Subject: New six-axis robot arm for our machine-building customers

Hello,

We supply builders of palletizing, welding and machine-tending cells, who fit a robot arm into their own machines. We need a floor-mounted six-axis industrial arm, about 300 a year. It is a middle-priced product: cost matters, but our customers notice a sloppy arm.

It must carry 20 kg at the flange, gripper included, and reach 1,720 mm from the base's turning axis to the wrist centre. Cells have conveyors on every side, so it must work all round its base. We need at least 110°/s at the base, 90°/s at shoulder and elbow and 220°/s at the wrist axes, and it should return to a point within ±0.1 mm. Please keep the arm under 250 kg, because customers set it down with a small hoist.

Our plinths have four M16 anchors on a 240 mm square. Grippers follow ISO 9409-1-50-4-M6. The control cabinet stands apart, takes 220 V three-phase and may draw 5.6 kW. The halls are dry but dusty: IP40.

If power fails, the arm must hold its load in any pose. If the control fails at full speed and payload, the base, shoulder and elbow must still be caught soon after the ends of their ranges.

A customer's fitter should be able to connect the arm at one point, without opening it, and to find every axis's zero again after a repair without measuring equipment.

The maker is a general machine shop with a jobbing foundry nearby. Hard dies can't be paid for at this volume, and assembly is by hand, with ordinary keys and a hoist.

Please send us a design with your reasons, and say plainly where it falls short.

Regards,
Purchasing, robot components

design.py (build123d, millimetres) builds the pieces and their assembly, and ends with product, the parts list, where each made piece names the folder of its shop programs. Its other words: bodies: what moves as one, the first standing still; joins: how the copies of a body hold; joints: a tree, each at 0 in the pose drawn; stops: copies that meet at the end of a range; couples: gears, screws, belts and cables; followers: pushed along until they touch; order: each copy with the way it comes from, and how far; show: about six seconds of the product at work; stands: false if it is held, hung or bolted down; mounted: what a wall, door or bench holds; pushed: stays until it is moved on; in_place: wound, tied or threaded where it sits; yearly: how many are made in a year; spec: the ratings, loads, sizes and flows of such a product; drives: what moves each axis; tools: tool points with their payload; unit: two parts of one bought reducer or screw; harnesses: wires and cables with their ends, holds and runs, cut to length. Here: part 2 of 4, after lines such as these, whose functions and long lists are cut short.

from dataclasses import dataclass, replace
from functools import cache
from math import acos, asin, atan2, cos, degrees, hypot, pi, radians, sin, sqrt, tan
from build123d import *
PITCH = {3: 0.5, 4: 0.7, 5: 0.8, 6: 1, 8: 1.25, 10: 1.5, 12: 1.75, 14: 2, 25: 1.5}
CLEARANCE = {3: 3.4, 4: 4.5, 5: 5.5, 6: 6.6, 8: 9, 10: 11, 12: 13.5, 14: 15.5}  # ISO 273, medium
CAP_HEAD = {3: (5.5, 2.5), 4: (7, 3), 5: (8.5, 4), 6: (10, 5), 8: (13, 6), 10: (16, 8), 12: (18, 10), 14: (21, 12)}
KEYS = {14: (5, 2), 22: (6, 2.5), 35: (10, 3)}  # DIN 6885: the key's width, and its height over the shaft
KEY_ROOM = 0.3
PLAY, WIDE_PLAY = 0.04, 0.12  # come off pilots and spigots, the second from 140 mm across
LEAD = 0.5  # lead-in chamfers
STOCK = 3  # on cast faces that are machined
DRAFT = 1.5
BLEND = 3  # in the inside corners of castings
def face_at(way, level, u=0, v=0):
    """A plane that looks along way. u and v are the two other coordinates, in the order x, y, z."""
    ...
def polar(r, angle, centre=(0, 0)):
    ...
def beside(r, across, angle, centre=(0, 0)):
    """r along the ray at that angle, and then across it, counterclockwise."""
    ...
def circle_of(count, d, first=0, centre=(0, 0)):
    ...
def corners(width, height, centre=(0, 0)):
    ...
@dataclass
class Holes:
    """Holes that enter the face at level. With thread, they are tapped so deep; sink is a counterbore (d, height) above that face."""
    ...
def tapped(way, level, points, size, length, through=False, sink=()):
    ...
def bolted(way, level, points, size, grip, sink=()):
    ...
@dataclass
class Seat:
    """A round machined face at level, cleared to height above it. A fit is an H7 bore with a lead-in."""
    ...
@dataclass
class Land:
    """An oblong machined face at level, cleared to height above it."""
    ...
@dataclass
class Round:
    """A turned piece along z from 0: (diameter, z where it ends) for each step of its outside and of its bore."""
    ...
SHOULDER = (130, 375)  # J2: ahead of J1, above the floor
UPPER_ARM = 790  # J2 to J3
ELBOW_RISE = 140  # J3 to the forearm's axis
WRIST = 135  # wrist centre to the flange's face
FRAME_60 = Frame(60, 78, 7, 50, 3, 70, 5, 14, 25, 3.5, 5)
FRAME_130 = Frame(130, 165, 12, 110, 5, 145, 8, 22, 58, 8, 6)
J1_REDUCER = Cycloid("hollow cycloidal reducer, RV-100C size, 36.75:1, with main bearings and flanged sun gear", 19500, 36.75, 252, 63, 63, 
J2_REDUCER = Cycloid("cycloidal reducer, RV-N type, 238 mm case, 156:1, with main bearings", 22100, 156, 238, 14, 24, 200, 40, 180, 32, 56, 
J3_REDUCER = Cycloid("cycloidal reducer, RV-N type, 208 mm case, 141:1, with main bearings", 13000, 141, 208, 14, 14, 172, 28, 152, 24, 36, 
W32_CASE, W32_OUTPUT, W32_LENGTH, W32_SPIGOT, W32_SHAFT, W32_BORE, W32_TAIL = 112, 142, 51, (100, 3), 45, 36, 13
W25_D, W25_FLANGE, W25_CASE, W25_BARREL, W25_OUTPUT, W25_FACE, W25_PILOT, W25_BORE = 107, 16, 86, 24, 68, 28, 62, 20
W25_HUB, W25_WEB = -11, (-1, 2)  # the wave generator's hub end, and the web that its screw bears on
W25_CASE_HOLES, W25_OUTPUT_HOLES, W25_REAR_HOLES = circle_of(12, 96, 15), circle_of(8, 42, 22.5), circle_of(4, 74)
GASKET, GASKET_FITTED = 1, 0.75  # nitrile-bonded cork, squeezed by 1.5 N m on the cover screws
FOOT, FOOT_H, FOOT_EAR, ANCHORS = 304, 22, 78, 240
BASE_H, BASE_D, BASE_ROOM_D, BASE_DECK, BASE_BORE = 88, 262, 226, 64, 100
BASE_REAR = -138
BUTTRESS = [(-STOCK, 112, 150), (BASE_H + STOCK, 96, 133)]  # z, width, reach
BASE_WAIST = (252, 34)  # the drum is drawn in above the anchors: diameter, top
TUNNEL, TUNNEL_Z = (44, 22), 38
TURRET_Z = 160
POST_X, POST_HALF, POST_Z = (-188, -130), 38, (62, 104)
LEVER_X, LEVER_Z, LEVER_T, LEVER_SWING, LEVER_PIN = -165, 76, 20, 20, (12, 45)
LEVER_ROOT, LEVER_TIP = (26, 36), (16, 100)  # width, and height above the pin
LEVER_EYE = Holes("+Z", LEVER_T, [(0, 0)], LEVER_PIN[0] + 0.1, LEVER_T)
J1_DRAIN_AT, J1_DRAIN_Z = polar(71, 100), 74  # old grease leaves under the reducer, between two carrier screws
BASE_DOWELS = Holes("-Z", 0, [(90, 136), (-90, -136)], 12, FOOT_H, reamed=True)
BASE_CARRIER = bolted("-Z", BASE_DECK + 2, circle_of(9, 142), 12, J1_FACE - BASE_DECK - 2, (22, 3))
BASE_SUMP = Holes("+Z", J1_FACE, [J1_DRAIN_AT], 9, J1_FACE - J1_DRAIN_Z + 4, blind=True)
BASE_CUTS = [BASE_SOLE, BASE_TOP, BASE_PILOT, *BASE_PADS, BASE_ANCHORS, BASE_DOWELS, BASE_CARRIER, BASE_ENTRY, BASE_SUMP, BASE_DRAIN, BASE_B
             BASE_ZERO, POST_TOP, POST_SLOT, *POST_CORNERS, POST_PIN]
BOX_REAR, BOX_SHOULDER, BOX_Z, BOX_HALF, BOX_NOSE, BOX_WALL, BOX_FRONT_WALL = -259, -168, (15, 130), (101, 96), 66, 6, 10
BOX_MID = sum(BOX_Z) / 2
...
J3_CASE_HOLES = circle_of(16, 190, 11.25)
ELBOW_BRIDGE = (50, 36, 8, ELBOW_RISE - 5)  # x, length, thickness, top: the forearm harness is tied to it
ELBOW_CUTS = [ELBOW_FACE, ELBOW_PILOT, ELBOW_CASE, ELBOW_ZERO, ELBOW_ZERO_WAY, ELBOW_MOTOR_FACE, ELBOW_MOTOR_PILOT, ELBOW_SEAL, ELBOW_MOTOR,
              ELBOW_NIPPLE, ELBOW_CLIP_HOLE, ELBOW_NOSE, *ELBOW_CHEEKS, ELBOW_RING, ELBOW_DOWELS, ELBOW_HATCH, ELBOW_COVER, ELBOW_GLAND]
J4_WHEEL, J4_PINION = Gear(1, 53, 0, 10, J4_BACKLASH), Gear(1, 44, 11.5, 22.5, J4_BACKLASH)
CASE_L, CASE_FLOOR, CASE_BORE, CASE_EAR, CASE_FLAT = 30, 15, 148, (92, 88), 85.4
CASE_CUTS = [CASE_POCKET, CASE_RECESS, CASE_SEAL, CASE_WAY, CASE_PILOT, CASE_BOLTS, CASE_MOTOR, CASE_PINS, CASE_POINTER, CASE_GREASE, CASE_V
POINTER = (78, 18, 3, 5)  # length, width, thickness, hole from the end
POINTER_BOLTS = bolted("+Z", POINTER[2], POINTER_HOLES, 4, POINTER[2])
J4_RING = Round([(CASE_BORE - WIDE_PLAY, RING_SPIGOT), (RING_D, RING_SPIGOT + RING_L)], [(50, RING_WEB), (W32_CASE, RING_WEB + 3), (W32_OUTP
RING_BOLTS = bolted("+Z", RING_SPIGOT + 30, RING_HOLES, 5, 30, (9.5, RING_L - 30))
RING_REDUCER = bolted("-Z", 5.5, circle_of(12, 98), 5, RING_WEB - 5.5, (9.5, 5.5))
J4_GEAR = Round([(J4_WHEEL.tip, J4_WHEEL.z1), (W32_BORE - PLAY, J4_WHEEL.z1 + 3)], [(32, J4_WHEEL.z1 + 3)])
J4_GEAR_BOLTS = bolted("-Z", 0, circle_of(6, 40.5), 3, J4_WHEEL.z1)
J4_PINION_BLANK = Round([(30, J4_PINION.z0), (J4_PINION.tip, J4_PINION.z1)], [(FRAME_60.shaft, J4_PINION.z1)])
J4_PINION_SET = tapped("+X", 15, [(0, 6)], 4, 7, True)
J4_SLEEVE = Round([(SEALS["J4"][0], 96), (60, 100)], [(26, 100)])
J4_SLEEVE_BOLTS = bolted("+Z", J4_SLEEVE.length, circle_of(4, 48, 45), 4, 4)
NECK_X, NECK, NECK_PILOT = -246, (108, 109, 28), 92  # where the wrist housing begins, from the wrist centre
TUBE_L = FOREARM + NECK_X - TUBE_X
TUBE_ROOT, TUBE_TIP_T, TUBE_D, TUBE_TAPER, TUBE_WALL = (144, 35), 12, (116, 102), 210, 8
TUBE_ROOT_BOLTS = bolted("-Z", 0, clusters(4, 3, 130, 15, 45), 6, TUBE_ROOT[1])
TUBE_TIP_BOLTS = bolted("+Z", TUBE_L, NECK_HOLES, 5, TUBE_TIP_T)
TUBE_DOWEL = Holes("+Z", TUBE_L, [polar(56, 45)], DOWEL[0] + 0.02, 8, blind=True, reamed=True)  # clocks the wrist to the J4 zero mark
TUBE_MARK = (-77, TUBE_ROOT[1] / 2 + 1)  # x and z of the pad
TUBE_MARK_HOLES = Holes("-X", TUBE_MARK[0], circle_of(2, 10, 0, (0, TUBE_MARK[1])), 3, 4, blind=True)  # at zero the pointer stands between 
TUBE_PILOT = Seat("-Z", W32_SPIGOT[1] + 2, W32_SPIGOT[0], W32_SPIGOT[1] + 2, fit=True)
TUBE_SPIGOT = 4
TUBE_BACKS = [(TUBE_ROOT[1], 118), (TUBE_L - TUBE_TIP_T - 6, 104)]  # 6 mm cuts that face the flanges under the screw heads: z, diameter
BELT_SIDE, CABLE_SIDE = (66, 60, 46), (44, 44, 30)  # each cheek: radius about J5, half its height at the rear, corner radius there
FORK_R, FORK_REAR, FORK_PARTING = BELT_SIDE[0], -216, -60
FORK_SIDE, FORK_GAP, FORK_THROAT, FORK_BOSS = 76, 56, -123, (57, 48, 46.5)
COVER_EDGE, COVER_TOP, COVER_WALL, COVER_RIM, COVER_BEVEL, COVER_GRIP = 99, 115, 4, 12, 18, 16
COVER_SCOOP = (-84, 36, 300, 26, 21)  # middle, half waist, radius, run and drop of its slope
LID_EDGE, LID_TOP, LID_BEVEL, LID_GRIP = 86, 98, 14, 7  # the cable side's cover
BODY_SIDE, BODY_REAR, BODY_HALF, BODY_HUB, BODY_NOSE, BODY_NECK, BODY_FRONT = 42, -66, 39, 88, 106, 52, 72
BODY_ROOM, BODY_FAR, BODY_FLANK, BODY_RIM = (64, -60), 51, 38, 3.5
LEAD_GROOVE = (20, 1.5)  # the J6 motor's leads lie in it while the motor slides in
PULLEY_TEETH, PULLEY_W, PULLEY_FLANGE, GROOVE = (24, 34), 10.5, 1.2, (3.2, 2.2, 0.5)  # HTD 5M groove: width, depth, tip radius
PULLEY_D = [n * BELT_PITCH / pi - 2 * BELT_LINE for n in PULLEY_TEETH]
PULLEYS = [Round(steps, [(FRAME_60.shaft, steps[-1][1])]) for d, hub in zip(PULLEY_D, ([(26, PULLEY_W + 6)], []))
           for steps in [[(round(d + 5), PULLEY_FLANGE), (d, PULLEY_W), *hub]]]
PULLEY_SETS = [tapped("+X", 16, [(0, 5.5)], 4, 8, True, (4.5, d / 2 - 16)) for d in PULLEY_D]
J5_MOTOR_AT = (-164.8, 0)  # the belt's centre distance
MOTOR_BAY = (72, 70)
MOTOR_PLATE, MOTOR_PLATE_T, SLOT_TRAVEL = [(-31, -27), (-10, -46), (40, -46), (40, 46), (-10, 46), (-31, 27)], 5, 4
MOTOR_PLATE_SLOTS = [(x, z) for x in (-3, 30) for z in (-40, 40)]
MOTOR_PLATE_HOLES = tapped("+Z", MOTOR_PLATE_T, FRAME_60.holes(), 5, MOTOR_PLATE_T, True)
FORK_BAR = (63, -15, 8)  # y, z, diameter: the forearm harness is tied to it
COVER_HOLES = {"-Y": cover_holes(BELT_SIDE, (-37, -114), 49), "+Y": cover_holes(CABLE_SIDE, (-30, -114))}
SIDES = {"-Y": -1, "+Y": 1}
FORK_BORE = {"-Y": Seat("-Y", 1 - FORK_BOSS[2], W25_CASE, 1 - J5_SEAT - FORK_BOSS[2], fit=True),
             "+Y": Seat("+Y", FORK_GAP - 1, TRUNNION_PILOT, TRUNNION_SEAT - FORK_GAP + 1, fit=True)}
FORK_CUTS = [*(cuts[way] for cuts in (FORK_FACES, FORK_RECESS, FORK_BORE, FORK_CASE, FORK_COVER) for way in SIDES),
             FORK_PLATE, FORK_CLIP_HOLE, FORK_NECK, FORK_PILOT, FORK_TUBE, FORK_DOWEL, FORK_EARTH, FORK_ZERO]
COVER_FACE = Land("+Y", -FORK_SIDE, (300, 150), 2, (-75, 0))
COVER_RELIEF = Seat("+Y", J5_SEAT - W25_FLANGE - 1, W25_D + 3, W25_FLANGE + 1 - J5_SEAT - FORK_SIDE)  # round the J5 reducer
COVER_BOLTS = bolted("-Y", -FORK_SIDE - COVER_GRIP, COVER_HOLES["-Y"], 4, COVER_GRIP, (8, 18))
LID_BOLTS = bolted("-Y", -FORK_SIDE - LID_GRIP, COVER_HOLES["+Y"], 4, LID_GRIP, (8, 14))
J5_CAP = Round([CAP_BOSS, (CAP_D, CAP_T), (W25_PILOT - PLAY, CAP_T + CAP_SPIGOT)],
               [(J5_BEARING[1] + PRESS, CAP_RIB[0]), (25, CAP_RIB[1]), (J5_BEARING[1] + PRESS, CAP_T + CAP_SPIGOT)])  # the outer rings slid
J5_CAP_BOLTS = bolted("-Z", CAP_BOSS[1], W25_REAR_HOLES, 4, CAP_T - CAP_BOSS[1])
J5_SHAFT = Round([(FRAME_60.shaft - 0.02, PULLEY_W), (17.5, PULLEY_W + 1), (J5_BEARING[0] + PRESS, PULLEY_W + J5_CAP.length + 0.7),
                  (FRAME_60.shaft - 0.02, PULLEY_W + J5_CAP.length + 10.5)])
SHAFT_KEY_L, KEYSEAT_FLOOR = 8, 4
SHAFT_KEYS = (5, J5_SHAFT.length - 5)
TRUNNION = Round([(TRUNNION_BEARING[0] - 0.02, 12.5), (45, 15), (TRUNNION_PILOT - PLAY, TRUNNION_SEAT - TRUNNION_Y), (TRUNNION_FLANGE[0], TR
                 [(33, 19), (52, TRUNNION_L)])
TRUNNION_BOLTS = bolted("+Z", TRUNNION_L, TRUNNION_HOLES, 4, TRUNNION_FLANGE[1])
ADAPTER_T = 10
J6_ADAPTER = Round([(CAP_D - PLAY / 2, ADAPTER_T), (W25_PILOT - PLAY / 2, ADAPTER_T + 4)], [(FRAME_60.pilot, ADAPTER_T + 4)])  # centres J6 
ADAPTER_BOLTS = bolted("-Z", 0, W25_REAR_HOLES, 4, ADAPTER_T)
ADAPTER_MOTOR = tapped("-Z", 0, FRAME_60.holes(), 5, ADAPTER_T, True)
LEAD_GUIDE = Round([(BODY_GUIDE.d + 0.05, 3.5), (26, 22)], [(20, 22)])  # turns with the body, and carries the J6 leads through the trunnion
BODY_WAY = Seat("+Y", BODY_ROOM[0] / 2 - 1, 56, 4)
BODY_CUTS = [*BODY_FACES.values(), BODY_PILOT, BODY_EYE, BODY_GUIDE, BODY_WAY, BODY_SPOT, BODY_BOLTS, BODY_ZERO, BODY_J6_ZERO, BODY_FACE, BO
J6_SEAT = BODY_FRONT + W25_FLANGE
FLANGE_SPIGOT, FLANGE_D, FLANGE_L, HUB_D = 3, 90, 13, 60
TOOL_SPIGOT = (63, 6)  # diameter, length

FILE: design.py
HUB_RIM = WRIST - FLANGE_L - J6_SEAT - W25_FACE + FLANGE_SPIGOT  # the flange bears on the hub's rim, and clears its end by 0.2
J6_HUB = Round([(W25_BORE - PLAY / 2, FLANGE_SPIGOT), (FLANGE_D, HUB_RIM), (HUB_D - PLAY / 2, HUB_RIM + FLANGE_SPIGOT - 0.2)])
HUB_BOLTS = bolted("+Z", FLANGE_SPIGOT + 3.8, W25_OUTPUT_HOLES, 8, 3.8, (14, 5.2))
HUB_FLANGE = tapped("+Z", HUB_RIM, circle_of(8, 75, 22.5), 5, HUB_RIM - FLANGE_SPIGOT, True)
TOOL_FLANGE = Round([(FLANGE_D, FLANGE_L - TOOL_SPIGOT[1]), (TOOL_SPIGOT[0] - PLAY / 2, FLANGE_L)], [(HUB_D, FLANGE_SPIGOT), (31.5, FLANGE_L)])  # ISO 9409-1-50-4-M6
FLANGE_TOOL_HOLES = tapped("+Z", FLANGE_L, circle_of(4, 50, 45), 6, FLANGE_L - FLANGE_SPIGOT, True)
FLANGE_PIN = Holes("+Z", FLANGE_L, [(0, 25)], 6, FLANGE_L - FLANGE_SPIGOT, reamed=True)
FLANGE_BOLTS = bolted("+Z", 3.3, HUB_FLANGE.points, 5, 3.3, (9.5, 3.7))  # the low heads lie under the rim's face, clear of tools that grip the spigot

# ---------------------------------------------------------------- holes in the reducers

MOTOR_BEHIND = {"J2": J2_MOTOR_FACE - DRUM_FACE, "J3": J3_MOTOR_FACE - J3_SEAT}
CASE_HOLES = {"J1": bolted("+Z", 50, TURRET_CASE.points, 10, 50, (17, J1_REDUCER.flange - 50)),
              "J2": bolted("+Z", J2_REDUCER.flange, J2_CASE_HOLES, 10, J2_REDUCER.flange),
              "J3": bolted("+Z", 6, J3_CASE_HOLES, 8, 6, (14, J3_REDUCER.flange - 6))}
CARRIER_HOLES = {"J1": [tapped("+Z", J1_REDUCER.face, BASE_CARRIER.points, 12, 21), tapped("+Z", J1_REDUCER.face, J1_SLEEVE_BOLTS.points, 5, 10)],
                 "J2": [tapped("+Z", J2_REDUCER.face, J2_SMALL, 10, 19), tapped("+Z", J2_REDUCER.face, J2_LARGE, 14, 25)],
                 "J3": [tapped("+Z", J3_REDUCER.face, J3_SMALL, 8, 19), tapped("+Z", J3_REDUCER.face, J3_LARGE, 12, 20)]}
J1_INPUT_HOLES = tapped("-Z", -J1_INPUT_TOP, CENTRE_GEAR_BOLTS.points, 5, 11)
J1_GREASE_WAY = Holes("+Z", J1_REDUCER.face, [(J1_DRAIN_AT[0], -J1_DRAIN_AT[1])], BASE_SUMP.d, J1_REDUCER.face + J1_REDUCER.rear)
W32_CASE_HOLES = tapped("-Z", 0, RING_REDUCER.points, 5, 12)
W32_OUTPUT_HOLES = tapped("+Z", W32_LENGTH, TUBE_ROOT_BOLTS.points, 6, 17)
W32_SLEEVE_HOLES = tapped("+Z", W32_LENGTH + W32_SPIGOT[1], J4_SLEEVE_BOLTS.points, 4, 7.5)
W32_GEAR_HOLES = tapped("-Z", -W32_TAIL, J4_GEAR_BOLTS.points, 3, 8)
W25_FROM_FRONT, W25_FROM_REAR = bolted("+Z", 0, W25_CASE_HOLES, 5, W25_FLANGE), bolted("-Z", -W25_FLANGE, W25_CASE_HOLES, 5, W25_FLANGE)
W25_REAR = tapped("-Z", -W25_FLANGE, W25_REAR_HOLES, 4, 8)
W25_OUTPUT_TAPS = tapped("+Z", W25_FACE, W25_OUTPUT_HOLES, 8, 12)
W25_INPUT_BOLT = bolted("+Z", W25_WEB[1], [(0, 0)], 5, W25_WEB[1] - W25_WEB[0])
J5_SHAFT_END = tapped("+Z", J5_SHAFT.length, [(0, 0)], 5, 10.5)


# ---------------------------------------------------------------- modelling helpers

def outline(plane, points, radius=0):
    with BuildSketch(plane) as sketch:
        area = sum(a[0] * b[1] - b[0] * a[1] for a, b in zip(points, [*points[1:], points[0]]))
        Polygon(*(points if area > 0 else points[::-1]), align=None)
        if radius:
            fillet(sketch.vertices(), radius)
    return sketch.sketch


def disc(plane, d, bore=0):
    with BuildSketch(plane) as sketch:
        Circle(d / 2)
        if bore:
            Circle(bore / 2, mode=Mode.SUBTRACT)
    return sketch.sketch


def oblong(plane, width, height, radius):
    with BuildSketch(plane) as sketch:
        RectangleRounded(width, height, radius) if radius else Rectangle(width, height)
    return sketch.sketch


def hexagon(plane, flats):
    with BuildSketch(plane) as sketch:
        RegularPolygon(flats / 2, 6, major_radius=False)
    return sketch.sketch


def spin(points, plane=Plane.XY, mode=Mode.ADD, radius=0):
    """Revolves (r, z) points about the plane's normal."""
    return revolve(outline(Plane(plane.origin, plane.x_dir, -plane.y_dir), list(dict.fromkeys(points)), radius), Axis(plane.origin, plane.z_dir), mode=mode)


def draft_ends(parting, width, height):
    """Trims the piece that is being built to an oblong that narrows both ways from the mould's parting."""
    extrude(oblong(parting, width, height, 0), 140, both=True, taper=DRAFT, mode=Mode.INTERSECT)


def turn(blank):
    spin(blank.contour() + blank.contour(True)[::-1])


def swarf(cut):
    """What a face, seat or pattern of holes takes away."""
    with BuildPart(mode=Mode.PRIVATE) as tool:
        if isinstance(cut, Land):
            extrude(oblong(Plane.XY, *cut.size, cut.corner), cut.height + 1)
        elif isinstance(cut, Seat):
            r, h = cut.d / 2, cut.height
            spin([(0, 0), (r, 0), *([(r, h - LEAD), (r + LEAD, h), (0, h)] if cut.fit else [(r, h + 1), (0, h + 1)])])
        else:
            r, core, full = cut.d / 2, cut.drill / 2, cut.thread or cut.depth
            mouth = [(0, cut.sink[1]), (cut.sink[0] / 2, cut.sink[1]), (cut.sink[0] / 2, 0)] if cut.sink else [(0, 0)]
            point = [(core, -full), (core, -cut.depth), (0, -cut.depth - core * tan(radians(20)))] if cut.blind else [(0, -full)]
            spin([*mouth, (r, 0), (r, -full), *point])
    return [tool.part.moved(place) for place in (cut.mouths() if isinstance(cut, Holes) else [face_at(cut.way, cut.level, *cut.centre).location])]


def machine(*cuts):
    """Takes the faces and seats, then the holes, out of the piece that is being built."""
    for kinds in ((Land, Seat), Holes):
        if tools := [tool for cut in cuts if isinstance(cut, kinds) for tool in swarf(cut)]:
            add(tools, mode=Mode.SUBTRACT)


def threads(*patterns):
    """The tapped holes of a piece, for the product's list."""
    return [{"male": False, "d": h.d, "pitch": PITCH[h.d], "from": list(a.position), "to": list(b.position)}
            for h in patterns for a, b in zip(h.mouths(), h.mouths(-h.thread))]


def edges_on(shape, plane):
    return [e for e in shape.edges() if all(abs(plane.to_local_coords(e @ t).Z) < 0.01 for t in (0, 0.4, 1))]


def valleys(shape):
    """The sharp inside corners of a casting."""
    sides = {}
    for side in shape.faces():
        for e in side.edges():
            sides.setdefault(e, []).append(side)
    return [e for e, (a, *b) in sides.items() if b and a.normal_at(e @ 0.5).cross(b[0].normal_at(e @ 0.5)).dot(e % 0.5) < -0.4]


def cut_teeth(gear):
    """Involute teeth of 20 degrees, with a tooth on +x."""
    pitch_r = gear.module * gear.teeth / 2
    base, root, tip = pitch_r * cos(radians(20)), pitch_r - 1.25 * gear.module, gear.tip / 2 + 0.1

    def flank(r, side):
        roll = acos(min(base / r, 1))
        tooth = (pi * gear.module / 2 - gear.backlash) / (2 * pitch_r) + tan(radians(20)) - radians(20) - tan(roll) + roll
        return polar(r, side * (180 / gear.teeth - degrees(tooth)))

    with BuildSketch(Plane.XY.offset(gear.z0)) as gaps:
        with BuildLine():
            start = max(base, root)
            for side in (1, -1):
                ThreePointArc(flank(start, side), flank((start + tip) / 2, side), flank(tip, side))
            Polyline(*dict.fromkeys([flank(start, 1), flank(root, 1), flank(root, -1), flank(start, -1)]))
            ThreePointArc(flank(tip, 1), (tip, 0), flank(tip, -1))
        gap = make_face(mode=Mode.PRIVATE)
        with PolarLocations(0, gear.teeth, 180 / gear.teeth):
            add(gap)
    extrude(gaps.sketch, gear.z1 - gear.z0, dir=(0, 0, 1), mode=Mode.SUBTRACT)


def cut_keyway(shaft, z0, z1):
    width, height = KEYS[shaft]
    reach = shaft / 2 + height + KEY_ROOM
    extrude(oblong(face_at("+Z", z0, reach / 2), reach, width, 0), z1 - z0, mode=Mode.SUBTRACT)


# ---------------------------------------------------------------- castings: the body as moulded, the room that its cores leave, the machining

@cache
def base_body():
    with BuildPart() as body:
        with BuildSketch(Plane.XY.offset(-STOCK)) as foot:
            with Locations((1, 0)):
                RectangleRounded(FOOT - 22, FOOT - 16, 40)
            with Locations(*corners(FOOT - FOOT_EAR, FOOT - FOOT_EAR)):
                RectangleRounded(FOOT_EAR, FOOT_EAR, 30)
            with Locations(*BASE_DOWELS.points):
                Circle(15)
        extrude(amount=FOOT_H + STOCK, taper=2)
        spin([(0, -STOCK), (BASE_WAIST[0] / 2, -STOCK), (BASE_WAIST[0] / 2, BASE_WAIST[1]), (BASE_D / 2, BASE_WAIST[1] + 3), (BASE_D / 2 - 2, BASE_H + STOCK), (0, BASE_H + STOCK)])
        loft([oblong(face_at("+Z", z), width, 2 * reach, 6) for z, width, reach in BUTTRESS])
        loft([oblong(face_at("+Z", z, reach / 2), reach, width, 6) for (z, width, _), reach in zip(BUTTRESS, (148, 140))])
        extrude(oblong(face_at("+Z", -STOCK, BASE_REAR + 24), 60, 134, 6), BASE_H + 2 * STOCK, taper=DRAFT)
        extrude(oblong(face_at("+Z", POST_Z[0], sum(POST_X) / 2), POST_X[1] - POST_X[0], 2 * POST_HALF, 5), POST_Z[1] - POST_Z[0] + STOCK, taper=1)
        fillet(valleys(body.part), BLEND)
    return body.part


@cache
def base_room():
    """Open below, with the harness's tunnel to the rear"""
    with BuildPart() as room:
        extrude(disc(face_at("+Z", -STOCK - 1), BASE_ROOM_D), BASE_DECK + STOCK + 1, taper=2)
        fillet(edges_on(room.part, face_at("+Z", BASE_DECK)), 10)
        extrude(disc(face_at("+Z", BASE_DECK - 1), BASE_BORE), BASE_H - BASE_DECK + STOCK + 2)
        extrude(oblong(face_at("-X", -80, 0, TUNNEL_Z), *TUNNEL, 10), 66)
    return room.part


def make_base():
    with BuildPart() as base:
        add(base_body())
        add(base_room(), mode=Mode.SUBTRACT)
        machine(*BASE_CUTS)
    return base.part


def box_plan(z, rear, front, half, nose):
    side = [(rear, half), (BOX_SHOULDER + (front - BASE_REAR) / 3, half), (front, nose)]
    return outline(face_at("+Z", z), side + [(x, -y) for x, y in side[::-1]], 7)


def box_notch(wall):
    rear, half, floor = BOX_NOTCH
    return oblong(face_at("+Z", floor - wall, BASE_REAR), 2 * (BASE_REAR - rear + wall), 2 * (half + wall), 5 + wall)


def stop_cover_outline(plane):
    return outline(plane, STOP_COVER + [(x, -y) for x, y in STOP_COVER[::-1]], 4)


@cache
def box_body():
    with BuildPart() as body:
        loft([box_plan(BOX_Z[0], BOX_REAR - 5, BASE_REAR + 3.5, BOX_HALF[0], BOX_NOSE), box_plan(BOX_Z[1] - 1, BOX_REAR - 2, BASE_REAR + 1.5, BOX_HALF[1], BOX_NOSE - 2)])
        fillet(edges_on(body.part, face_at("+Z", BOX_Z[1] - 1)), 3)
        extrude(stop_cover_outline(face_at("+Z", BOX_Z[1] - 2)), 4, taper=3)
        extrude(box_notch(0), BOX_Z[1], taper=-1, mode=Mode.SUBTRACT)
    return body.part


@cache
def box_room():
    with BuildPart() as room:
        loft([box_plan(z, BOX_REAR + 15, BASE_REAR - BOX_FRONT_WALL - 1.5, half - BOX_WALL, BOX_NOSE)
              for z, half in zip((BOX_Z[0] + BOX_WALL, BOX_Z[1] - 1 - BOX_WALL), BOX_HALF)])
        fillet(room.edges().group_by(Axis.Z)[0] + room.edges().group_by(Axis.Z)[-1], 3)
        extrude(oblong(face_at("-Z", BOX_Z[1], STOP_COVER_HOLES[0][0] + 4), 28, 46, 8), 17, taper=3, mode=Mode.SUBTRACT)
        extrude(box_notch(BOX_WALL), BOX_Z[1], taper=-1, mode=Mode.SUBTRACT)
        extrude(disc(face_at("-X", BOX_EARTH.level + 3, *BOX_EARTH.points[0]), 15), 5, taper=10, mode=Mode.SUBTRACT)
        extrude(oblong(face_at("+X", BOX_REAR - 6, 0, BOX_MID), *BOX_MOUTH, 5), 26)
        extrude(oblong(face_at("-X", BASE_REAR + 5, 0, TUNNEL_Z), *BOX_WAY, 5), 24)
    return room.part


def make_connector_box():
    with BuildPart() as box:
        add(box_body())
        add(box_room(), mode=Mode.SUBTRACT)
        machine(*BOX_CUTS)
    return box.part


def abutment_outline(y, shrunk, inset, angle, way, tail):
    """What a J2 buffer meets: a face on the ray at that angle, backed by a rib that runs out into the drum."""
    inner, outer = ABUTMENT[0] - shrunk / 3 + inset, ABUTMENT[1] - shrunk - inset
    block = [beside(r, way * across, angle, SHOULDER) for r, across in ((inner, inset), (outer, inset), (outer, ABUTMENT[2] - inset))]
    rib = [polar(r, angle + way * turn_by, SHOULDER) for r, turn_by in ((inner + 11 - 2 * inset, tail - inset), (inner, tail - inset), (inner, tail / 2))]
    return outline(face_at("-Y", y), block + rib, 2)


def duct_foot(plane, margin=0):
    with BuildSketch(plane) as sketch:
        Circle(DUCT_FOOT[0] / 2 + margin)
        SlotCenterPoint((0, 0), DUCT_BOLTS.points[0], 16 + 2 * margin)
    return sketch.sketch


@cache
def turret_body():
    sole = TURRET_Z - 6
    with BuildPart() as body:
        for z, rear, front, width in TURRET_ROWS:
            with BuildSketch(face_at("+Z", z, (rear + front) / 2)):
                SlotOverall(front - rear, width)
        loft()
        # the far half and the nook are open above the deck
        extrude(oblong(face_at("+Y", 0, 0, TURRET_DECK + 200), 600, 400, 0), 140, taper=-DRAFT, mode=Mode.SUBTRACT)
        extrude(oblong(face_at("+Z", TURRET_DECK, NOOK[0] - 150, NOOK[1] + 100), 300, 200, 30), 300, mode=Mode.SUBTRACT)
        with BuildPart(mode=Mode.PRIVATE) as scoop:
            Sphere(1, rotation=(0, 0, -90))
            scale(by=SCOOP[1])
        add(Pos(SCOOP[0]) * Rot(Z=SCOOP[2][1]) * Rot(Y=SCOOP[2][0]) * scoop.part, mode=Mode.SUBTRACT)
        # J1 flange, with the pads for a lifting frame
        extrude(disc(face_at("+Z", sole), TURRET_FLANGE[0]), TURRET_FLANGE[1] - sole)
        extrude(oblong(face_at("+Y", 0, 0, 170), 150, 28, 4), LIFT_PAD_FACE + 1.8, both=True, taper=1)
        for x, z in LIFT_PADS:
            extrude(oblong(face_at("+Y", 0, x, z), 36, 32, 5), LIFT_PAD_FACE + 2, both=True, taper=1)
        draft_ends(face_at("-Y", 0, 0, sole + 250.5), 600, 500)
        # pad of the J1 motor, on the pinion's boss
        extrude(disc(face_at("+Z", TURRET_Z + 2, *J1_MOTOR_AT), 76), MOTOR_PAD[1] - TURRET_Z)
        extrude(oblong(face_at("+Z", MOTOR_PAD[1], *J1_MOTOR_AT), MOTOR_PAD[0], MOTOR_PAD[0], 14), MOTOR_PAD[2] - MOTOR_PAD[1] + STOCK)
        extrude(duct_foot(face_at("+Z", TURRET_DECK - 4), 3), DUCT_Z - TURRET_DECK + 4)
        # shoulder drum with the lug for the gauge pin, and the dog's lug
        track, (r, angle) = TURRET_ZERO.level, J2_ZERO
        spin([(0, -STOCK), (DRUM_D / 2 - 1, -STOCK), (DRUM_D / 2, 0), (DRUM_D / 2 - 3, STOCK - DRUM_FACE), (0, STOCK - DRUM_FACE)], face_at("-Y", 0, *SHOULDER))
        loft([oblong(face_at("-Y", y, *polar(reach - 14, angle, SHOULDER)).rotated((0, -angle, 0)), 28, 16, 6)
              for y, reach in ((track - 1, r + 7), (track + 14, r + 8), (track + 30, 126))], ruled=True)
        depth, wall = DOG_LUG
        extrude(oblong(face_at("+Y", 0, DOG_FACE + depth - 20, DOG_Z + wall / 2), 40, DOG_HEAD[1] + wall, 3), DOG_HEAD[0] / 2 + wall, both=True, taper=DRAFT)
        fillet([e for e in valleys(body.part) if e.center().Y < NOOK[1] + 10 and e.center().Z > TURRET_DECK + 10 and e.length > 80], BLEND)
        with BuildSketch(face_at("-Y", track, *SHOULDER)):  # the buffers' way, from one abutment round to the other
            Circle(ABUTMENT[1] + 7)
            Polygon((0, 0), *(polar(300, end + 3 * way) for end, way, _ in J2_ABUTMENTS[::-1]), align=None, mode=Mode.SUBTRACT)
            Circle(DRUM_D / 2 + 1)
            Circle(TURRET_FACE.d / 2 - 0.5, mode=Mode.SUBTRACT)
        extrude(amount=10, mode=Mode.SUBTRACT)
        for abutment in J2_ABUTMENTS:
            loft([abutment_outline(y, shrunk, inset, *abutment) for y, shrunk, inset in ((ABUTMENT[3], 0, 1), (DRUM_FACE + 8, 0, 0), (DRUM_FACE + 44, 42, 0))], ruled=True)
    return body.part


@cache
def turret_room():
    """The J1 gear room, and the J2 reducer's and motor's rooms"""
    with BuildPart() as room:
        r, top = GEAR_ROOM_D / 2, GEAR_ROOM_TOP
        spin([(0, TURRET_Z - 6), (r + 1, TURRET_Z - 6), (r, top - 3), (r - 4, top + 1), (54, top + 1), (52, top - 2), (34, top - 2), (33, DUCT_Z + 1), (0, DUCT_Z + 1)])
        wall, floor, r = DRUM_FACE + J2_REDUCER.rear + 5, J2_MOTOR_FACE + 2, J2_REDUCER.pilot / 2 - STOCK
        step = TURRET_J2_PILOT.level + 2  # behind the pilot the room narrows, and leaves a closed wall round the motor's screws
        spin([(0, DRUM_FACE - 4), (r, DRUM_FACE - 4), (r - 1, step), (r - 6, step + 2), (r - 6.5, wall - 4), (r - 10, wall), (29, wall), (29, floor),
              (MOTOR_RECESS / 2, floor), (MOTOR_RECESS / 2 + 1, 4), (0, 4)], face_at("+Y", 0, *SHOULDER))
    return room.part


def make_turret():
    with BuildPart() as turret:
        add(turret_body())
        add(turret_room(), mode=Mode.SUBTRACT)
        machine(*TURRET_CUTS)
    return turret.part


def arm_plane(y):
    return face_at("-Y", y).rotated((-ARM_LEAN, 0, 0))


def arm_outline(plane, sizes, inset=0):
    """Two hubs, joined by two hollow arcs that touch them."""
    low, high, waist = (size - inset for size in sizes)
    sweep_r = UPPER_ARM ** 2 / (2 * (sqrt(low - waist) + sqrt(high - waist)) ** 2) - waist
    along = (UPPER_ARM ** 2 + (sweep_r + low) ** 2 - (sweep_r + high) ** 2) / (2 * UPPER_ARM)
    a = polar(low, degrees(asin(along / (sweep_r + low))))
    b = polar(high, degrees(asin((along - UPPER_ARM) / (sweep_r + high))), HUBS[1])
    with BuildSketch(plane) as sketch:
        with BuildLine():
            ThreePointArc((-a[0], a[1]), (0, -low), a)
            RadiusArc(a, b, sweep_r)
            ThreePointArc(b, (0, UPPER_ARM + high), (-b[0], b[1]))
            RadiusArc((-b[0], b[1]), (-a[0], a[1]), sweep_r)
        make_face()
    return sketch.sketch


def recess_outline(plane, r, tongue, half):
    """A hub's recess: a circle, drawn out toward the arm's middle."""
    angle = degrees(atan2(tongue, half) - acos(r / hypot(tongue, half)))
    x, z = polar(r, angle)
    with BuildSketch(plane) as sketch:
        with BuildLine():
            ThreePointArc((-x, z), (0, -r), (x, z))
            FilletPolyline((x, z), (half, tongue), (-half, tongue), (-x, z), radius=18)
        make_face()
    return sketch.sketch


def lug_outline(stop):
    """The lug between two buffers, with stock on the faces that they bear on"""
    length, width, _ = stop.size
    left, right = ([beside(r, way * (STOCK + 1 - length), stop.middle + way * stop.spread, stop.hub) for r in (stop.r - width / 2, stop.r + width / 2 + 2)] for way in (1, -1))
    return outline(face_at("+Y", stop.seat), [(x, -z) for x, z in (*left, *right[::-1], polar(stop.r - width / 2 + 4, stop.middle, stop.hub))], 4)


@cache
def arm_body():
    with BuildPart() as body:
        loft([arm_outline(arm_plane(ARM_INNER), ARM_WIDEST, 1), arm_outline(face_at("-Y", ARM_PARTING), ARM_WIDEST),
              arm_outline(arm_plane(ARM_EDGE), ARM_WIDEST, 2), arm_outline(arm_plane(ARM_OUTER), ARM_CROWN)], ruled=True)
        fillet(edges_on(body.part, arm_plane(ARM_EDGE)), 16)
        fillet(edges_on(body.part, arm_plane(ARM_OUTER)), 5)
        for (r, tongue, half, floor), hub, turned in zip(RECESSES, HUBS, (0, 180)):
            with BuildPart(mode=Mode.SUBTRACT) as recess:
                bottom = face_at("-Y", floor - 2, *hub).rotated((0, turned, 0))
                extrude(recess_outline(bottom, r, tongue, half), 70, taper=-2.5)
                fillet(edges_on(recess.part, bottom), 4)
        for z, y, _ in WINDOWS:
            extrude(disc(face_at("+Y", y - 8, 0, z), OUTLET_FLANGE[0] + 8), 8 + PAD_STOCK, taper=10)
        extrude(disc(face_at("+Y", ARM_EARTH.level - 9, *ARM_EARTH.points[0]), 20), 9 + STOCK, taper=10)
        for stop in STOPS.values():
            extrude(lug_outline(stop), stop.size[2] - 1, taper=3)
        fillet(valleys(body.part), BLEND)
    return body.part


@cache
def arm_room():
    with BuildPart() as room:
        loft([arm_outline(arm_plane(ARM_INNER - ARM_WALL), ARM_WIDEST, ARM_WALL + 1), arm_outline(arm_plane(ARM_EDGE + 4), ARM_WIDEST, ARM_WALL + 2),
              arm_outline(arm_plane(ARM_OUTER + ARM_WALL), ARM_CROWN, 4)], ruled=True)
        fillet(edges_on(room.part, arm_plane(ARM_INNER - ARM_WALL)) + edges_on(room.part, arm_plane(ARM_EDGE + 4)), 8)
        extrude(oblong(face_at("-Y", 0, 0, sum(ARM_ROOM) / 2), 190, ARM_ROOM[1] - ARM_ROOM[0], 30), 250, mode=Mode.INTERSECT)
        for z, y, _ in WINDOWS:
            extrude(disc(face_at("-Y", y + PAD_STOCK + 1, 0, z), WINDOW_D), 30)
    return room.part


def make_upper_arm():
    with BuildPart() as arm:
        add(arm_body())
        add(arm_room(), mode=Mode.SUBTRACT)
        machine(*ARM_CUTS)
    return arm.part


def hatch_x(z, out):
    """Where the elbow's sloping rear, moved out by so much, passes the height z."""
    return HATCH.origin.X + (out - (z - HATCH.origin.Z) * HATCH.z_dir.Z) / HATCH.z_dir.X


def elbow_gable(inset):
    """The housing's section across the forearm: upright sides that slope in to the roof."""
    near, far = ELBOW_SIDES[0] + inset, ELBOW_SIDES[1] - inset
    low, high = (z - inset / 2 for z in ELBOW_EAVES)
    return outline(face_at("+X", -150), [(near, -150), (far, -150), (far, high), (far - 56, high + 70), (near + 56, low + 80), (near, low)], 20)


@cache
def elbow_body():
    front, parting = ELBOW_FRONT + 5, face_at("-Y", ELBOW_PARTING)
    roof = [(front, ELBOW_ROOF[1]), (hatch_x(ELBOW_ROOF[0], 5), ELBOW_ROOF[0]), (hatch_x(ELBOW_FLOOR, 5), ELBOW_FLOOR)]
    with BuildPart() as body:
        with BuildSketch(parting):
            Circle(ELBOW_DRUM / 2)
            add(outline(Plane.XY, [*ELBOW_CHIN, *roof, (4 - ELBOW_DRUM / 2, 0)], 6))
        extrude(amount=70, taper=DRAFT)
        with BuildSketch(parting):  # lug for the gauge pin
            SlotCenterPoint(polar(ELBOW_DRUM / 2, J3_ZERO[1]), polar(*J3_ZERO), 20)
        extrude(amount=70, taper=DRAFT)
        extrude(outline(parting, [(front, 58), *roof, (76, ELBOW_FLOOR - 1), (76, 58)], 6), -120, taper=DRAFT)
        extrude(elbow_gable(0), 300, mode=Mode.INTERSECT)
        extrude(outline(face_at("+X", 70), [(44, 56), (100, 56), (100, 94), (78, 94)]), 40, mode=Mode.SUBTRACT)
        # seat of the J3 reducer, and the rib that the buffers meet
        side = face_at("-Y", ELBOW_SIDES[0] + 1)
        extrude(disc(side, J3_REDUCER.d + 6), ELBOW_SIDES[0] + 1 - J3_SEAT + 2, taper=5)
        (inner, outer, top), (start, end) = ELBOW_ARC, J3_ABUTMENTS
        for y, inset in ((ELBOW_SIDES[0] + 1, 0), (top, 1)):
            with BuildSketch(face_at("-Y", y)):
                with BuildLine():
                    arcs = [CenterArc((0, 0), r, start + inset / 3, end - start - 2 * inset / 3) for r in (inner + inset, outer - 2 * inset)]
                    for t in (0, 1):
                        Line(arcs[0] @ t, arcs[1] @ t)
                make_face()
        loft()
    return body.part

@cache
def elbow_room():
    """The J4 motor's room, open to the front and the hatch, and the J3 reducer's"""
    floor, front = ELBOW_FLOOR + ELBOW_WALL + 1, ELBOW_FRONT - 20
    rear_top, front_top = (z - ELBOW_WALL - 3 for z in ELBOW_ROOF)
    with BuildPart() as room:
        extrude(outline(face_at("-Y", 100), [(front, floor), (front, front_top - 3), (hatch_x(rear_top, -14), rear_top), (hatch_x(floor, -14), floor)], 5), 200)
        extrude(elbow_gable(ELBOW_WALL + 1), 300, mode=Mode.INTERSECT)
        extrude(oblong(face_at("+X", front - 10, 16, ELBOW_RISE), 132, 66, 8), 36)
        extrude(oblong(HATCH.offset(-20), *HATCH_MOUTH, 8), 26)
        extrude(oblong(face_at("+X", hatch_x(HATCH_LINTEL, 2), HATCH.origin.Y, HATCH_LINTEL - 14), FRAME_60.side + 12, 28, 4), 28)
        x, length, thickness, top = ELBOW_BRIDGE
        with BuildSketch(face_at("-Y", 0, x, floor)):
            RectangleRounded(length, 2 * (top - floor), 8)
            RectangleRounded(length - 2 * thickness, 2 * (top - floor - thickness), 4, mode=Mode.SUBTRACT)
        extrude(amount=thickness / 2, both=True, mode=Mode.SUBTRACT)
        wall, r = J3_SEAT + J3_REDUCER.rear + 4, J3_REDUCER.pilot / 2 - STOCK
        spin([(0, J3_SEAT - 3), (r, J3_SEAT - 3), (r - 1, wall - 3), (r - 4, wall), (21, wall), (21, ELBOW_PARTING + 1), (0, ELBOW_PARTING + 1)], face_at("+Y", 0))
    return room.part


def make_elbow_housing():
    with BuildPart() as elbow:
        add(elbow_body())
        add(elbow_room(), mode=Mode.SUBTRACT)
        machine(*ELBOW_CUTS)
    return elbow.part


def neck_outline(plane, width, height, radius):
    """A rounded oblong whose top and bottom fall away from the mould's parting."""
    with BuildSketch(plane) as sketch:
        a, b, c, d = corners(width, height - width * tan(radians(DRAFT)))
        Polygon(a, (0, height / 2), b, c, (0, -height / 2), d, align=None)
        fillet([v for v in sketch.vertices() if abs(v.X) > 1], radius)
    return sketch.sketch


def tube_section(inset, z0, z1):
    """Half of the tube's length section: an arc from the root that runs out into a cylinder."""
    root, neck = (d / 2 - inset for d in TUBE_D)
    with BuildSketch(Plane.XZ) as sketch:
        with BuildLine():
            Polyline((root, TUBE_ROOT[1]), (root, z0), (0, z0), (0, z1), (neck, z1), (neck, TUBE_TAPER))
            TangentArc((neck, TUBE_TAPER), (root, TUBE_ROOT[1]), tangent=(0, -1))
        make_face()
    return sketch.sketch


@cache
def tube_body():
    r, back, end = TUBE_ROOT[0] / 2, TUBE_L - TUBE_TIP_T, TUBE_L + TUBE_SPIGOT
    with BuildPart() as body:
        revolve(tube_section(0, 0, TUBE_L), Axis.Z)
        for d, z0, z1 in ((2 * r, -4, TUBE_ROOT[1] + 4), (NECK_PILOT + 5, TUBE_L - 4, end + 3.5)):
            with BuildPart():
                extrude(disc(face_at("+Z", z0 - 1), d), z1 - z0 + 2)
                draft_ends(face_at("+X", 0, 0, (z0 + z1) / 2), 200, z1 - z0)
        with BuildPart():
            extrude(neck_outline(Plane.XY, *NECK), end)
            draft_ends(face_at("+X", 0, 0, (back + TUBE_L) / 2), 200, TUBE_TIP_T + 7)
        extrude(oblong(face_at("-X", TUBE_MARK[0] + 9, 0, TUBE_MARK[1]), 20, 20, 3), 9, taper=10)  # J4 zero mark
        fillet([e for e in valleys(body.part) if e.center().Z < back], BLEND)
    return body.part


@cache
def tube_room():
    with BuildPart() as room:
        revolve(tube_section(TUBE_WALL, 20, TUBE_L - 20), Axis.Z)
        spin([(0, -5), (46, -5), (46, 12), (TUBE_D[0] / 2 - TUBE_WALL, 20), (0, 20)])
        spin([(0, TUBE_L - 20), (TUBE_D[1] / 2 - TUBE_WALL, TUBE_L - 20), (39, TUBE_L - 12), (39, TUBE_L + 8), (0, TUBE_L + 8)])
    return room.part


def make_forearm_tube():
    with BuildPart() as tube:
        add(tube_body())
        add(tube_room(), mode=Mode.SUBTRACT)
        for z, d in [*TUBE_BACKS, (-6, 0), (TUBE_L + TUBE_SPIGOT, 0), (TUBE_L, NECK_PILOT - PLAY)]:
            extrude(disc(face_at("+Z", z), 200, d), 6, mode=Mode.SUBTRACT)
        chamfer(max(edges_on(tube.part, face_at("+Z", TUBE_L + TUBE_SPIGOT)), key=lambda e: e.length), LEAD)
        machine(TUBE_PILOT, TUBE_ROOT_BOLTS, TUBE_TIP_BOLTS, TUBE_DOWEL, TUBE_MARK_HOLES)
    return tube.part


def fork_outline(y, inset=0, cheek=BELT_SIDE):
    """A cheek of the wrist housing, or its cover."""
    r, corner, centre = cheek[0] - inset, cheek[2] - inset, (FORK_REAR + cheek[2], cheek[1] - cheek[2])
    angle = degrees(atan2(centre[1], centre[0]) - acos((r - corner) / hypot(*centre)))
    a, b, c = polar(r, angle), polar(corner, angle, centre), polar(corner, 180, centre)
    with BuildSketch(face_at("-Y", y)) as sketch:
        with BuildLine():
            ThreePointArc((a[0], -a[1]), (r, 0), a)
            Line(a, b)
            RadiusArc(b, c, -corner)
            Line(c, (c[0], -c[1]))
            RadiusArc((c[0], -c[1]), (b[0], -b[1]), -corner)
            Line((b[0], -b[1]), (a[0], -a[1]))
        make_face()
    return sketch.sketch


@cache
def fork_body():
    with BuildPart() as body:
        loft([fork_outline(-FORK_SIDE - 2), fork_outline(FORK_PARTING, -0.5), fork_outline(FORK_SIDE + 2, 0, CABLE_SIDE)], ruled=True)
        loft([neck_outline(face_at("+X", x), *size) for x, size in ((NECK_X - 4, NECK), (NECK_X + 14, (114, 107, 32)), (-205, (136, 102, 38)), (-170, (144, 92, 38)))])
        draft_ends(face_at("-Y", 0), 2 * (STOCK - NECK_X), 200)
        extrude(oblong(face_at("+Z", -100, FORK_THROAT + 150), 300, 2 * FORK_GAP, 10), 200, mode=Mode.SUBTRACT)
        spin([(0, FORK_BOSS[2]), (FORK_BOSS[1], FORK_BOSS[2]), (FORK_BOSS[0], FORK_GAP), (0, FORK_GAP)], face_at("-Y", 0))
        fillet([e for e in edges_on(body.part, face_at("-Y", -FORK_GAP)) if e.is_closed], 4)
    return body.part


@cache
def fork_room():
    """The J5 motor's bay, open to both sides and to the tube, and the two eyes"""
    with BuildPart() as room:
        loft([oblong(face_at("-Y", y, J5_MOTOR_AT[0] - 3), MOTOR_BAY[0] - 2, high, 24) for y, high in ((-58, 100), (58, 74))])
        fillet(room.edges().group_by(Axis.Y)[0] + room.edges().group_by(Axis.Y)[-1], 5)
        extrude(oblong(face_at("-Y", 36, *J5_MOTOR_AT), *MOTOR_BAY, 8), FORK_SIDE + 39)
        extrude(oblong(face_at("+Y", 0, *J5_MOTOR_AT), MOTOR_BAY[0] - 6, 56, 12), FORK_SIDE + 3)
        for x, across, high in ((NECK_X - 4, 43, 43), (NECK_X + 8, 43, 43), (-214, 54, 42), (-180, 62, 40)):
            with BuildSketch(face_at("+X", x)):
                Ellipse(across, high)
        loft(ruled=True)
        for way, bore in FORK_BORE.items():
            extrude(disc(face_at(way, 0), bore.d - 2 * STOCK), FORK_SIDE + 3)
        extrude(disc(face_at("+X", J5_MOTOR_AT[0], *FORK_BAR[:2]), FORK_BAR[2]), 40, both=True, mode=Mode.SUBTRACT)
    return room.part


def make_wrist_housing():
    with BuildPart() as fork:
        add(fork_body())
        add(fork_room(), mode=Mode.SUBTRACT)
        machine(*FORK_CUTS)
    return fork.part


def scoop_cover(inset):
    """Hollows the cover's upper and lower edge with two wide cones."""
    x, waist, r, run, drop = COVER_SCOOP
    for way in (1, -1):
        spin([(0, -2 * drop), (r + inset - 2 * run, -2 * drop), (r + inset + run, drop), (0, drop)], face_at("-Y", -COVER_TOP, x, way * (waist + r)), Mode.SUBTRACT)


@cache
def cover_body():
    rim = COVER_FACE.height - FORK_SIDE
    with BuildPart() as body:
        loft([fork_outline(rim), fork_outline(-COVER_EDGE, 1), fork_outline(-COVER_TOP, COVER_BEVEL)], ruled=True)
        fillet(edges_on(body.part, face_at("-Y", -COVER_EDGE)) + edges_on(body.part, face_at("-Y", -COVER_TOP)), 6)
        scoop_cover(0)
    return body.part


@cache
def cover_room():
    with BuildPart() as room:
        loft([fork_outline(COVER_FACE.height - FORK_SIDE, COVER_RIM - 0.7), fork_outline(-COVER_EDGE - 4, COVER_RIM), fork_outline(COVER_WALL - COVER_TOP, COVER_BEVEL + 2)], ruled=True)
        scoop_cover(1.7 * COVER_WALL)
    return room.part


def make_side_cover():
    with BuildPart() as cover:
        add(cover_body())
        add(cover_room(), mode=Mode.SUBTRACT)
        machine(COVER_FACE, COVER_RELIEF, COVER_BOLTS)
    return cover.part


@cache
def lid_body():
    """The cover of the cable side"""
    with BuildPart() as body:
        loft([fork_outline(y, inset, CABLE_SIDE) for y, inset in ((COVER_FACE.height - FORK_SIDE, 0), (-LID_EDGE, 1), (-LID_TOP, LID_BEVEL))], ruled=True)
        fillet(edges_on(body.part, face_at("-Y", -LID_EDGE)) + edges_on(body.part, face_at("-Y", -LID_TOP)), 6)
    return body.part


@cache
def lid_room():
    with BuildPart() as room:
        loft([fork_outline(y, inset, CABLE_SIDE)
              for y, inset in ((COVER_FACE.height - FORK_SIDE, COVER_RIM - 0.7), (-LID_EDGE - 4, COVER_RIM), (COVER_WALL - LID_TOP, LID_BEVEL + 2))], ruled=True)
    return room.part


def make_cable_cover():
    with BuildPart() as cover:
        add(lid_body())
        add(lid_room(), mode=Mode.SUBTRACT)
        machine(COVER_FACE, LID_BOLTS)
    return cover.part


@cache
def wrist_body():
    with BuildPart() as body:
        extrude(oblong(face_at("-Y", 0, (BODY_REAR + BODY_FRONT) / 2), BODY_FRONT - BODY_REAR, 2 * BODY_HALF, 14), BODY_FLANK, both=True, taper=DRAFT)
        fillet(body.edges().group_by(Axis.Y)[0] + body.edges().group_by(Axis.Y)[-1], 11)
        for way, reach in zip(SIDES, (BODY_SIDE + BODY_RIM - 1, BODY_FAR)):
            extrude(disc(face_at(way, 0), BODY_HUB), reach + STOCK, taper=DRAFT)
        spin([(0, BODY_NECK - 2), (BODY_NOSE / 2 - 7, BODY_NECK), (BODY_NOSE / 2, BODY_NECK + 7), (BODY_NOSE / 2, BODY_FRONT + 1.5), (0, BODY_FRONT + 5)], face_at("+X", 0))
    return body.part


@cache
def wrist_room():
    with BuildPart() as room:
        extrude(oblong(face_at("+X", BODY_ROOM[1]), BODY_ROOM[0], BODY_ROOM[0], 4), BODY_FRONT + 6 - BODY_ROOM[1])
        fillet(room.edges().group_by(Axis.X)[0], 3)
        extrude(disc(face_at("+Y", 0), BODY_WAY.d - 4), BODY_FAR + 4)
        extrude(oblong(face_at("+X", 0, BODY_ROOM[0] / 2 + LEAD_GROOVE[1] - 5), 10, LEAD_GROOVE[0], 3), BODY_FRONT + 6)
    return room.part


def make_wrist_body():
    with BuildPart() as body:
        add(wrist_body())
        add(wrist_room(), mode=Mode.SUBTRACT)
        machine(*BODY_CUTS)
    return body.part


# ---------------------------------------------------------------- turned and milled pieces

def turned(blank, *cuts):
    with BuildPart() as piece:
        turn(blank)
        machine(*cuts)
    return piece.part


def make_j1_cable_sleeve():
    return turned(J1_SLEEVE, J1_SLEEVE_BOLTS)


def make_j1_centre_gear():
    with BuildPart() as gear:
        turn(CENTRE_GEAR)
        machine(CENTRE_GEAR_BOLTS)
        cut_teeth(J1_WHEEL)
    return gear.part


def pinion(blank, teeth, set_screw):
    with BuildPart() as gear:
        turn(blank)
        cut_keyway(blank.inside[0][0], 0, blank.length)
        machine(set_screw)
        cut_teeth(teeth)
    return gear.part


def make_j1_pinion():
    return pinion(J1_PINION_BLANK, J1_PINION, J1_PINION_SET)


def make_j4_pinion():
    return pinion(J4_PINION_BLANK, J4_PINION, J4_PINION_SET)


def make_j4_gear():
    with BuildPart() as gear:
        turn(J4_GEAR)
        machine(J4_GEAR_BOLTS)
        cut_teeth(J4_WHEEL)
    return gear.part


def make_j4_ring():
    return turned(J4_RING, RING_BOLTS, RING_REDUCER)


def make_j4_cable_sleeve():
    return turned(J4_SLEEVE, J4_SLEEVE_BOLTS)


def gear_case_outline():
    """Round like the J4 ring, with an ear in front of the motor and a flat for the pointer."""
    with BuildSketch() as sketch:
        Circle(CASE_D / 2)
        with Locations((CASE_EAR[0] - 30, 0)):
            RectangleRounded(60, CASE_EAR[1], 12)
        fillet([v for v in sketch.vertices() if abs(hypot(v.X, v.Y) - CASE_D / 2) < 0.01], 11)
        split(bisect_by=Plane.YZ.offset(-CASE_FLAT))
    return sketch.sketch


def make_j4_gear_case():
    with BuildPart() as case:
        extrude(gear_case_outline(), CASE_L)
        machine(*CASE_CUTS)
    return case.part


def dog_outline():
    (width, height), (top, bottom, length) = DOG_HEAD, DOG_STEM
    side = [(width / 2, height / 2), (width / 2, -height / 2), (top / 2, -height / 2), (bottom / 2, -length)]
    return outline(Plane.XY, side + [(-x, y) for x, y in side[::-1]], DOG_CORNER)


def make_stop_dog():
    with BuildPart() as dog:
        extrude(dog_outline(), DOG_T)
        machine(DOG_BOLTS)
    return dog.part


def make_stop_lever():
    (root, shank), (tip, length) = LEVER_ROOT, LEVER_TIP
    with BuildPart() as lever:
        with BuildSketch() as sketch:
            with BuildLine():
                side = [(root / 2, 0), (root / 2, shank), (tip / 2, length)]
                Polyline(*side, *[(-x, y) for x, y in side[::-1]])
                CenterArc((0, 0), root / 2, 180, 180)
            make_face()
            fillet(sketch.vertices().group_by(Axis.Y)[-1], 4)
        extrude(amount=LEVER_T)
        machine(LEVER_EYE)
    return lever.part


def make_j5_bearing_cap():
    return turned(J5_CAP, J5_CAP_BOLTS)


def make_j5_input_shaft():
    width, _ = KEYS[FRAME_60.shaft]
    with BuildPart() as shaft:
        turn(J5_SHAFT)
        with BuildSketch(face_at("+X", KEYSEAT_FLOOR)):
            with Locations(*[(0, z) for z in SHAFT_KEYS]):
                SlotOverall(SHAFT_KEY_L, width, rotation=90)
        extrude(amount=width, mode=Mode.SUBTRACT)
        machine(J5_SHAFT_END)
    return shaft.part


def groove_flank(d, width, depth, tip):
    """Where a tooth's rounded tip leaves the rim of a pulley, and where it meets the groove on the x axis."""
    root, hub, between = d / 2 - depth + width / 2, d / 2 - tip, width / 2 + tip
    angle = degrees(acos((root ** 2 + hub ** 2 - between ** 2) / (2 * root * hub)))
    x, y = polar(hub, angle)
    return polar(d / 2, angle), polar(width / 2, degrees(atan2(y, x - root)), (root, 0))


def belt_groove(d):
    (crest, flank), (_, depth, tip) = groove_flank(d, *GROOVE), GROOVE
    with BuildSketch() as sketch:
        with BuildLine():
            Polyline((d / 2 + 1, 0), (d / 2 + 1, crest[1]), crest)
            RadiusArc(crest, flank, tip)
            mirror(about=Plane.XZ)
            ThreePointArc(flank, (d / 2 - depth, 0), (flank[0], -flank[1]))
        make_face()
    return sketch.sketch


def pulley(k):
    """HTD 5M, with one flange."""
    groove = belt_groove(PULLEY_D[k])
    with BuildPart() as wheel:
        turn(PULLEYS[k])
        cut_keyway(FRAME_60.shaft, 0, PULLEYS[k].length)
        machine(PULLEY_SETS[k])
        with BuildSketch(Plane.XY.offset(PULLEY_FLANGE)):
            with PolarLocations(0, PULLEY_TEETH[k]):
                add(groove)
        extrude(amount=PULLEY_W, mode=Mode.SUBTRACT)
    return wheel.part


def make_j5_motor_pulley():
    return pulley(0)


def make_j5_input_pulley():
    return pulley(1)


def make_trunnion():
    return turned(TRUNNION, TRUNNION_BOLTS)


def make_j6_motor_adapter():
    return turned(J6_ADAPTER, ADAPTER_BOLTS, ADAPTER_MOTOR)


def make_j6_lead_guide():
    return turned(LEAD_GUIDE)


def make_j6_output_hub():
    return turned(J6_HUB, HUB_BOLTS, HUB_FLANGE)


def make_tool_flange():
    return turned(TOOL_FLANGE, FLANGE_BOLTS, FLANGE_TOOL_HOLES, FLANGE_PIN)


def make_cable_duct():
    """Closes the J1 sleeve, on sealant, and guards the loose wires over the length in which they twist"""
    x, z = DUCT_STAY.points[0]
    with BuildPart() as duct:
        extrude(duct_foot(face_at("+Z", DUCT_Z)), DUCT_FOOT[1])
        extrude(oblong(face_at("+Y", MAST_T, x - 10, z), 38, 20, 4), DUCT_STAY.depth)
        for wall, mode in ((DUCT_WALL, Mode.ADD), (0, Mode.SUBTRACT)):
            loft([disc(face_at("+Z", level, *middle), bore + 2 * wall) for level, middle, bore in DUCT_ROWS], ruled=True, mode=mode)
        machine(DUCT_BOLTS, DUCT_STAY)
    return duct.part


def buffer(stop):
    length, width, height = stop.size
    with BuildPart() as block:
        extrude(oblong(face_at("+Z", 0, -length / 2), length, width, 0), height)
        machine(stop.bolt)
    return block.part


def make_j2_buffer():
    return buffer(J2_STOP)


def make_j3_buffer():
    return buffer(J3_STOP)


# ---------------------------------------------------------------- flat pieces, each lying on z = 0

def make_connector_plate():
    with BuildPart() as plate:
        with BuildSketch():
            with Locations((0, BOX_MID)):
                RectangleRounded(*PLATE, 5)
            with Locations(SOCKET_AT):
                RectangleRounded(*SOCKET_CUTOUT, 3, mode=Mode.SUBTRACT)
        extrude(amount=PLATE_T)
        machine(PLATE_BOLTS, PLATE_SOCKET, PLATE_STANDOFFS, PLATE_EARTH)
    return plate.part


def make_stop_cover():
    with BuildPart() as cover:
        extrude(stop_cover_outline(Plane.XY), STOP_COVER_T)
        machine(STOP_COVER_BOLTS)
    return cover.part


def make_j1_pinion_washer():
    with BuildPart() as washer:
        extrude(disc(Plane.XY, J1_WASHER[0], CLEARANCE[FRAME_130.end_screw]), J1_WASHER[1])
    return washer.part


def make_cable_mast():
    with BuildPart() as mast:
        extrude(outline(Plane.XY, MAST, 6), MAST_T)
        machine(MAST_BOLTS, MAST_CLIP_HOLES, MAST_STAY)
    return mast.part


def make_elbow_cover():
    with BuildPart() as cover:
        extrude(oblong(Plane.XY, *HATCH_COVER, 14), HATCH_T)
        machine(HATCH_BOLTS)
    return cover.part


def make_j4_pointer():
    length, width, thickness, hole = POINTER
    with BuildPart() as pointer:
        side = [(-hole, width / 2), (length - hole - 8, width / 2), (length - hole, 4)]
        extrude(outline(Plane.XY, side + [(x, -y) for x, y in side[::-1]], 2), thickness)
        machine(POINTER_BOLTS)
    return pointer.part


def make_j5_motor_plate():
    with BuildPart() as plate:
        with BuildSketch():
            add(outline(Plane.XY, MOTOR_PLATE, 3))
            Circle(FRAME_60.pilot / 2 + 0.25, mode=Mode.SUBTRACT)
            with Locations(*MOTOR_PLATE_SLOTS):
                SlotCenterToCenter(SLOT_TRAVEL, CLEARANCE[5], mode=Mode.SUBTRACT)
        extrude(amount=MOTOR_PLATE_T)
        machine(MOTOR_PLATE_HOLES)
    return plate.part


def gasket(cheek, holes):
    with BuildPart() as sheet:
        with BuildSketch():
            for inset, mode in ((0, Mode.ADD), (COVER_RIM, Mode.SUBTRACT)):
                add(face_at("-Y", 0).to_local_coords(fork_outline(0, inset, cheek)), mode=mode)
            with Locations(*holes):
                Circle(2.5, mode=Mode.SUBTRACT)
        extrude(amount=GASKET)
    return sheet.part


def make_side_cover_gasket():
    return gasket(BELT_SIDE, COVER_HOLES["-Y"])


def make_cable_cover_gasket():
    return gasket(CABLE_SIDE, COVER_HOLES["+Y"])


def frame_gasket(middle, size, corner, mouth, holes):
    with BuildPart() as sheet:
        with BuildSketch():
            with Locations(middle):
                RectangleRounded(*size, corner)
                RectangleRounded(*mouth, 5, mode=Mode.SUBTRACT)
            with Locations(*holes):
                Circle(2.5, mode=Mode.SUBTRACT)
        extrude(amount=GASKET)
    return sheet.part


def make_connector_plate_gasket():
    return frame_gasket((0, BOX_MID), PLATE, 5, BOX_MOUTH, PLATE_HOLES)


def make_elbow_cover_gasket():
    return frame_gasket((0, 0), HATCH_COVER, 14, HATCH_MOUTH, HATCH_HOLES)


def make_encoder_board():
    with BuildPart() as board:
        with BuildSketch():
            Rectangle(*BOARD[:2])
            with Locations(*BOARD_HOLES):
                Circle(1.6, mode=Mode.SUBTRACT)
            with Locations(HOLDER_AT), Locations(*HOLDER_PEGS):
                Circle(1.3, mode=Mode.SUBTRACT)
        extrude(amount=BOARD[2])
    return board.part


# ---------------------------------------------------------------- servo motors

def motor_flange(plane, frame, body=False):
    """The square flange with its corners turned off; the body is hollowed there for the screws, and fluted."""
    with BuildSketch(plane) as sketch:
        Rectangle(frame.side, frame.side)
        Circle(frame.diagonal / 2, mode=Mode.INTERSECT)
        if body:
            room = CAP_HEAD[frame.screw][0] / 2 + 1
            with Locations(*corners(*[2 * (frame.holes()[0][0] + room)] * 2)):
                RectangleRounded(4 * room, 4 * room, room, mode=Mode.SUBTRACT)
            with PolarLocations(frame.side / 2, 4), Locations((0, frame.side / 4), (0, -frame.side / 4)):
                Circle(frame.side / 45, mode=Mode.SUBTRACT)
    return sketch.sketch


def motor_sockets(motor):
    """The mouths of the power and the encoder socket, or of the leads' outlet."""
    brake, encoder = -motor.stator - motor.brake / 2, -motor.stator - motor.brake - motor.encoder[1] / 2
    return {"round": (face_at("+X", motor.brake_frame.side / 2 + 18, 0, brake), face_at("+X", motor.encoder[0] / 2 + 12, 0, encoder)),
            "rear": (face_at("-Z", encoder - motor.encoder[1] / 2, -10, -10), face_at("-Z", encoder - motor.encoder[1] / 2, 14, -8)),
            "leads": (face_at("+X", motor.frame.side / 2 + 1, 0, ADAPTER_T - BODY_FRONT),)}[motor.sockets]


def make_stator(motor):
    frame, (rotor_d, rotor_l) = motor.frame, motor.rotor
    with BuildPart() as stator:
        extrude(motor_flange(Plane.XY, frame), -frame.flange)
        extrude(motor_flange(Plane.XY, frame, True), -motor.stator)
        turn(Round([(frame.pilot - PLAY, frame.pilot_h)]))
        extrude(disc(face_at("-Z", frame.pilot_h), frame.shaft + 3.06), motor.stator + frame.pilot_h, mode=Mode.SUBTRACT)
        extrude(disc(face_at("-Z", -motor.stator / 2), rotor_d + 1), rotor_l / 2 + 1, both=True, mode=Mode.SUBTRACT)
        machine(motor_bolts(frame))
        if motor.sockets == "leads":
            extrude(oblong(motor_sockets(motor)[0], 13, 9, 1), -2)
    return stator.part


def motor_bolts(frame):
    return bolted("-Z", -frame.flange, frame.holes(), frame.screw, frame.flange)
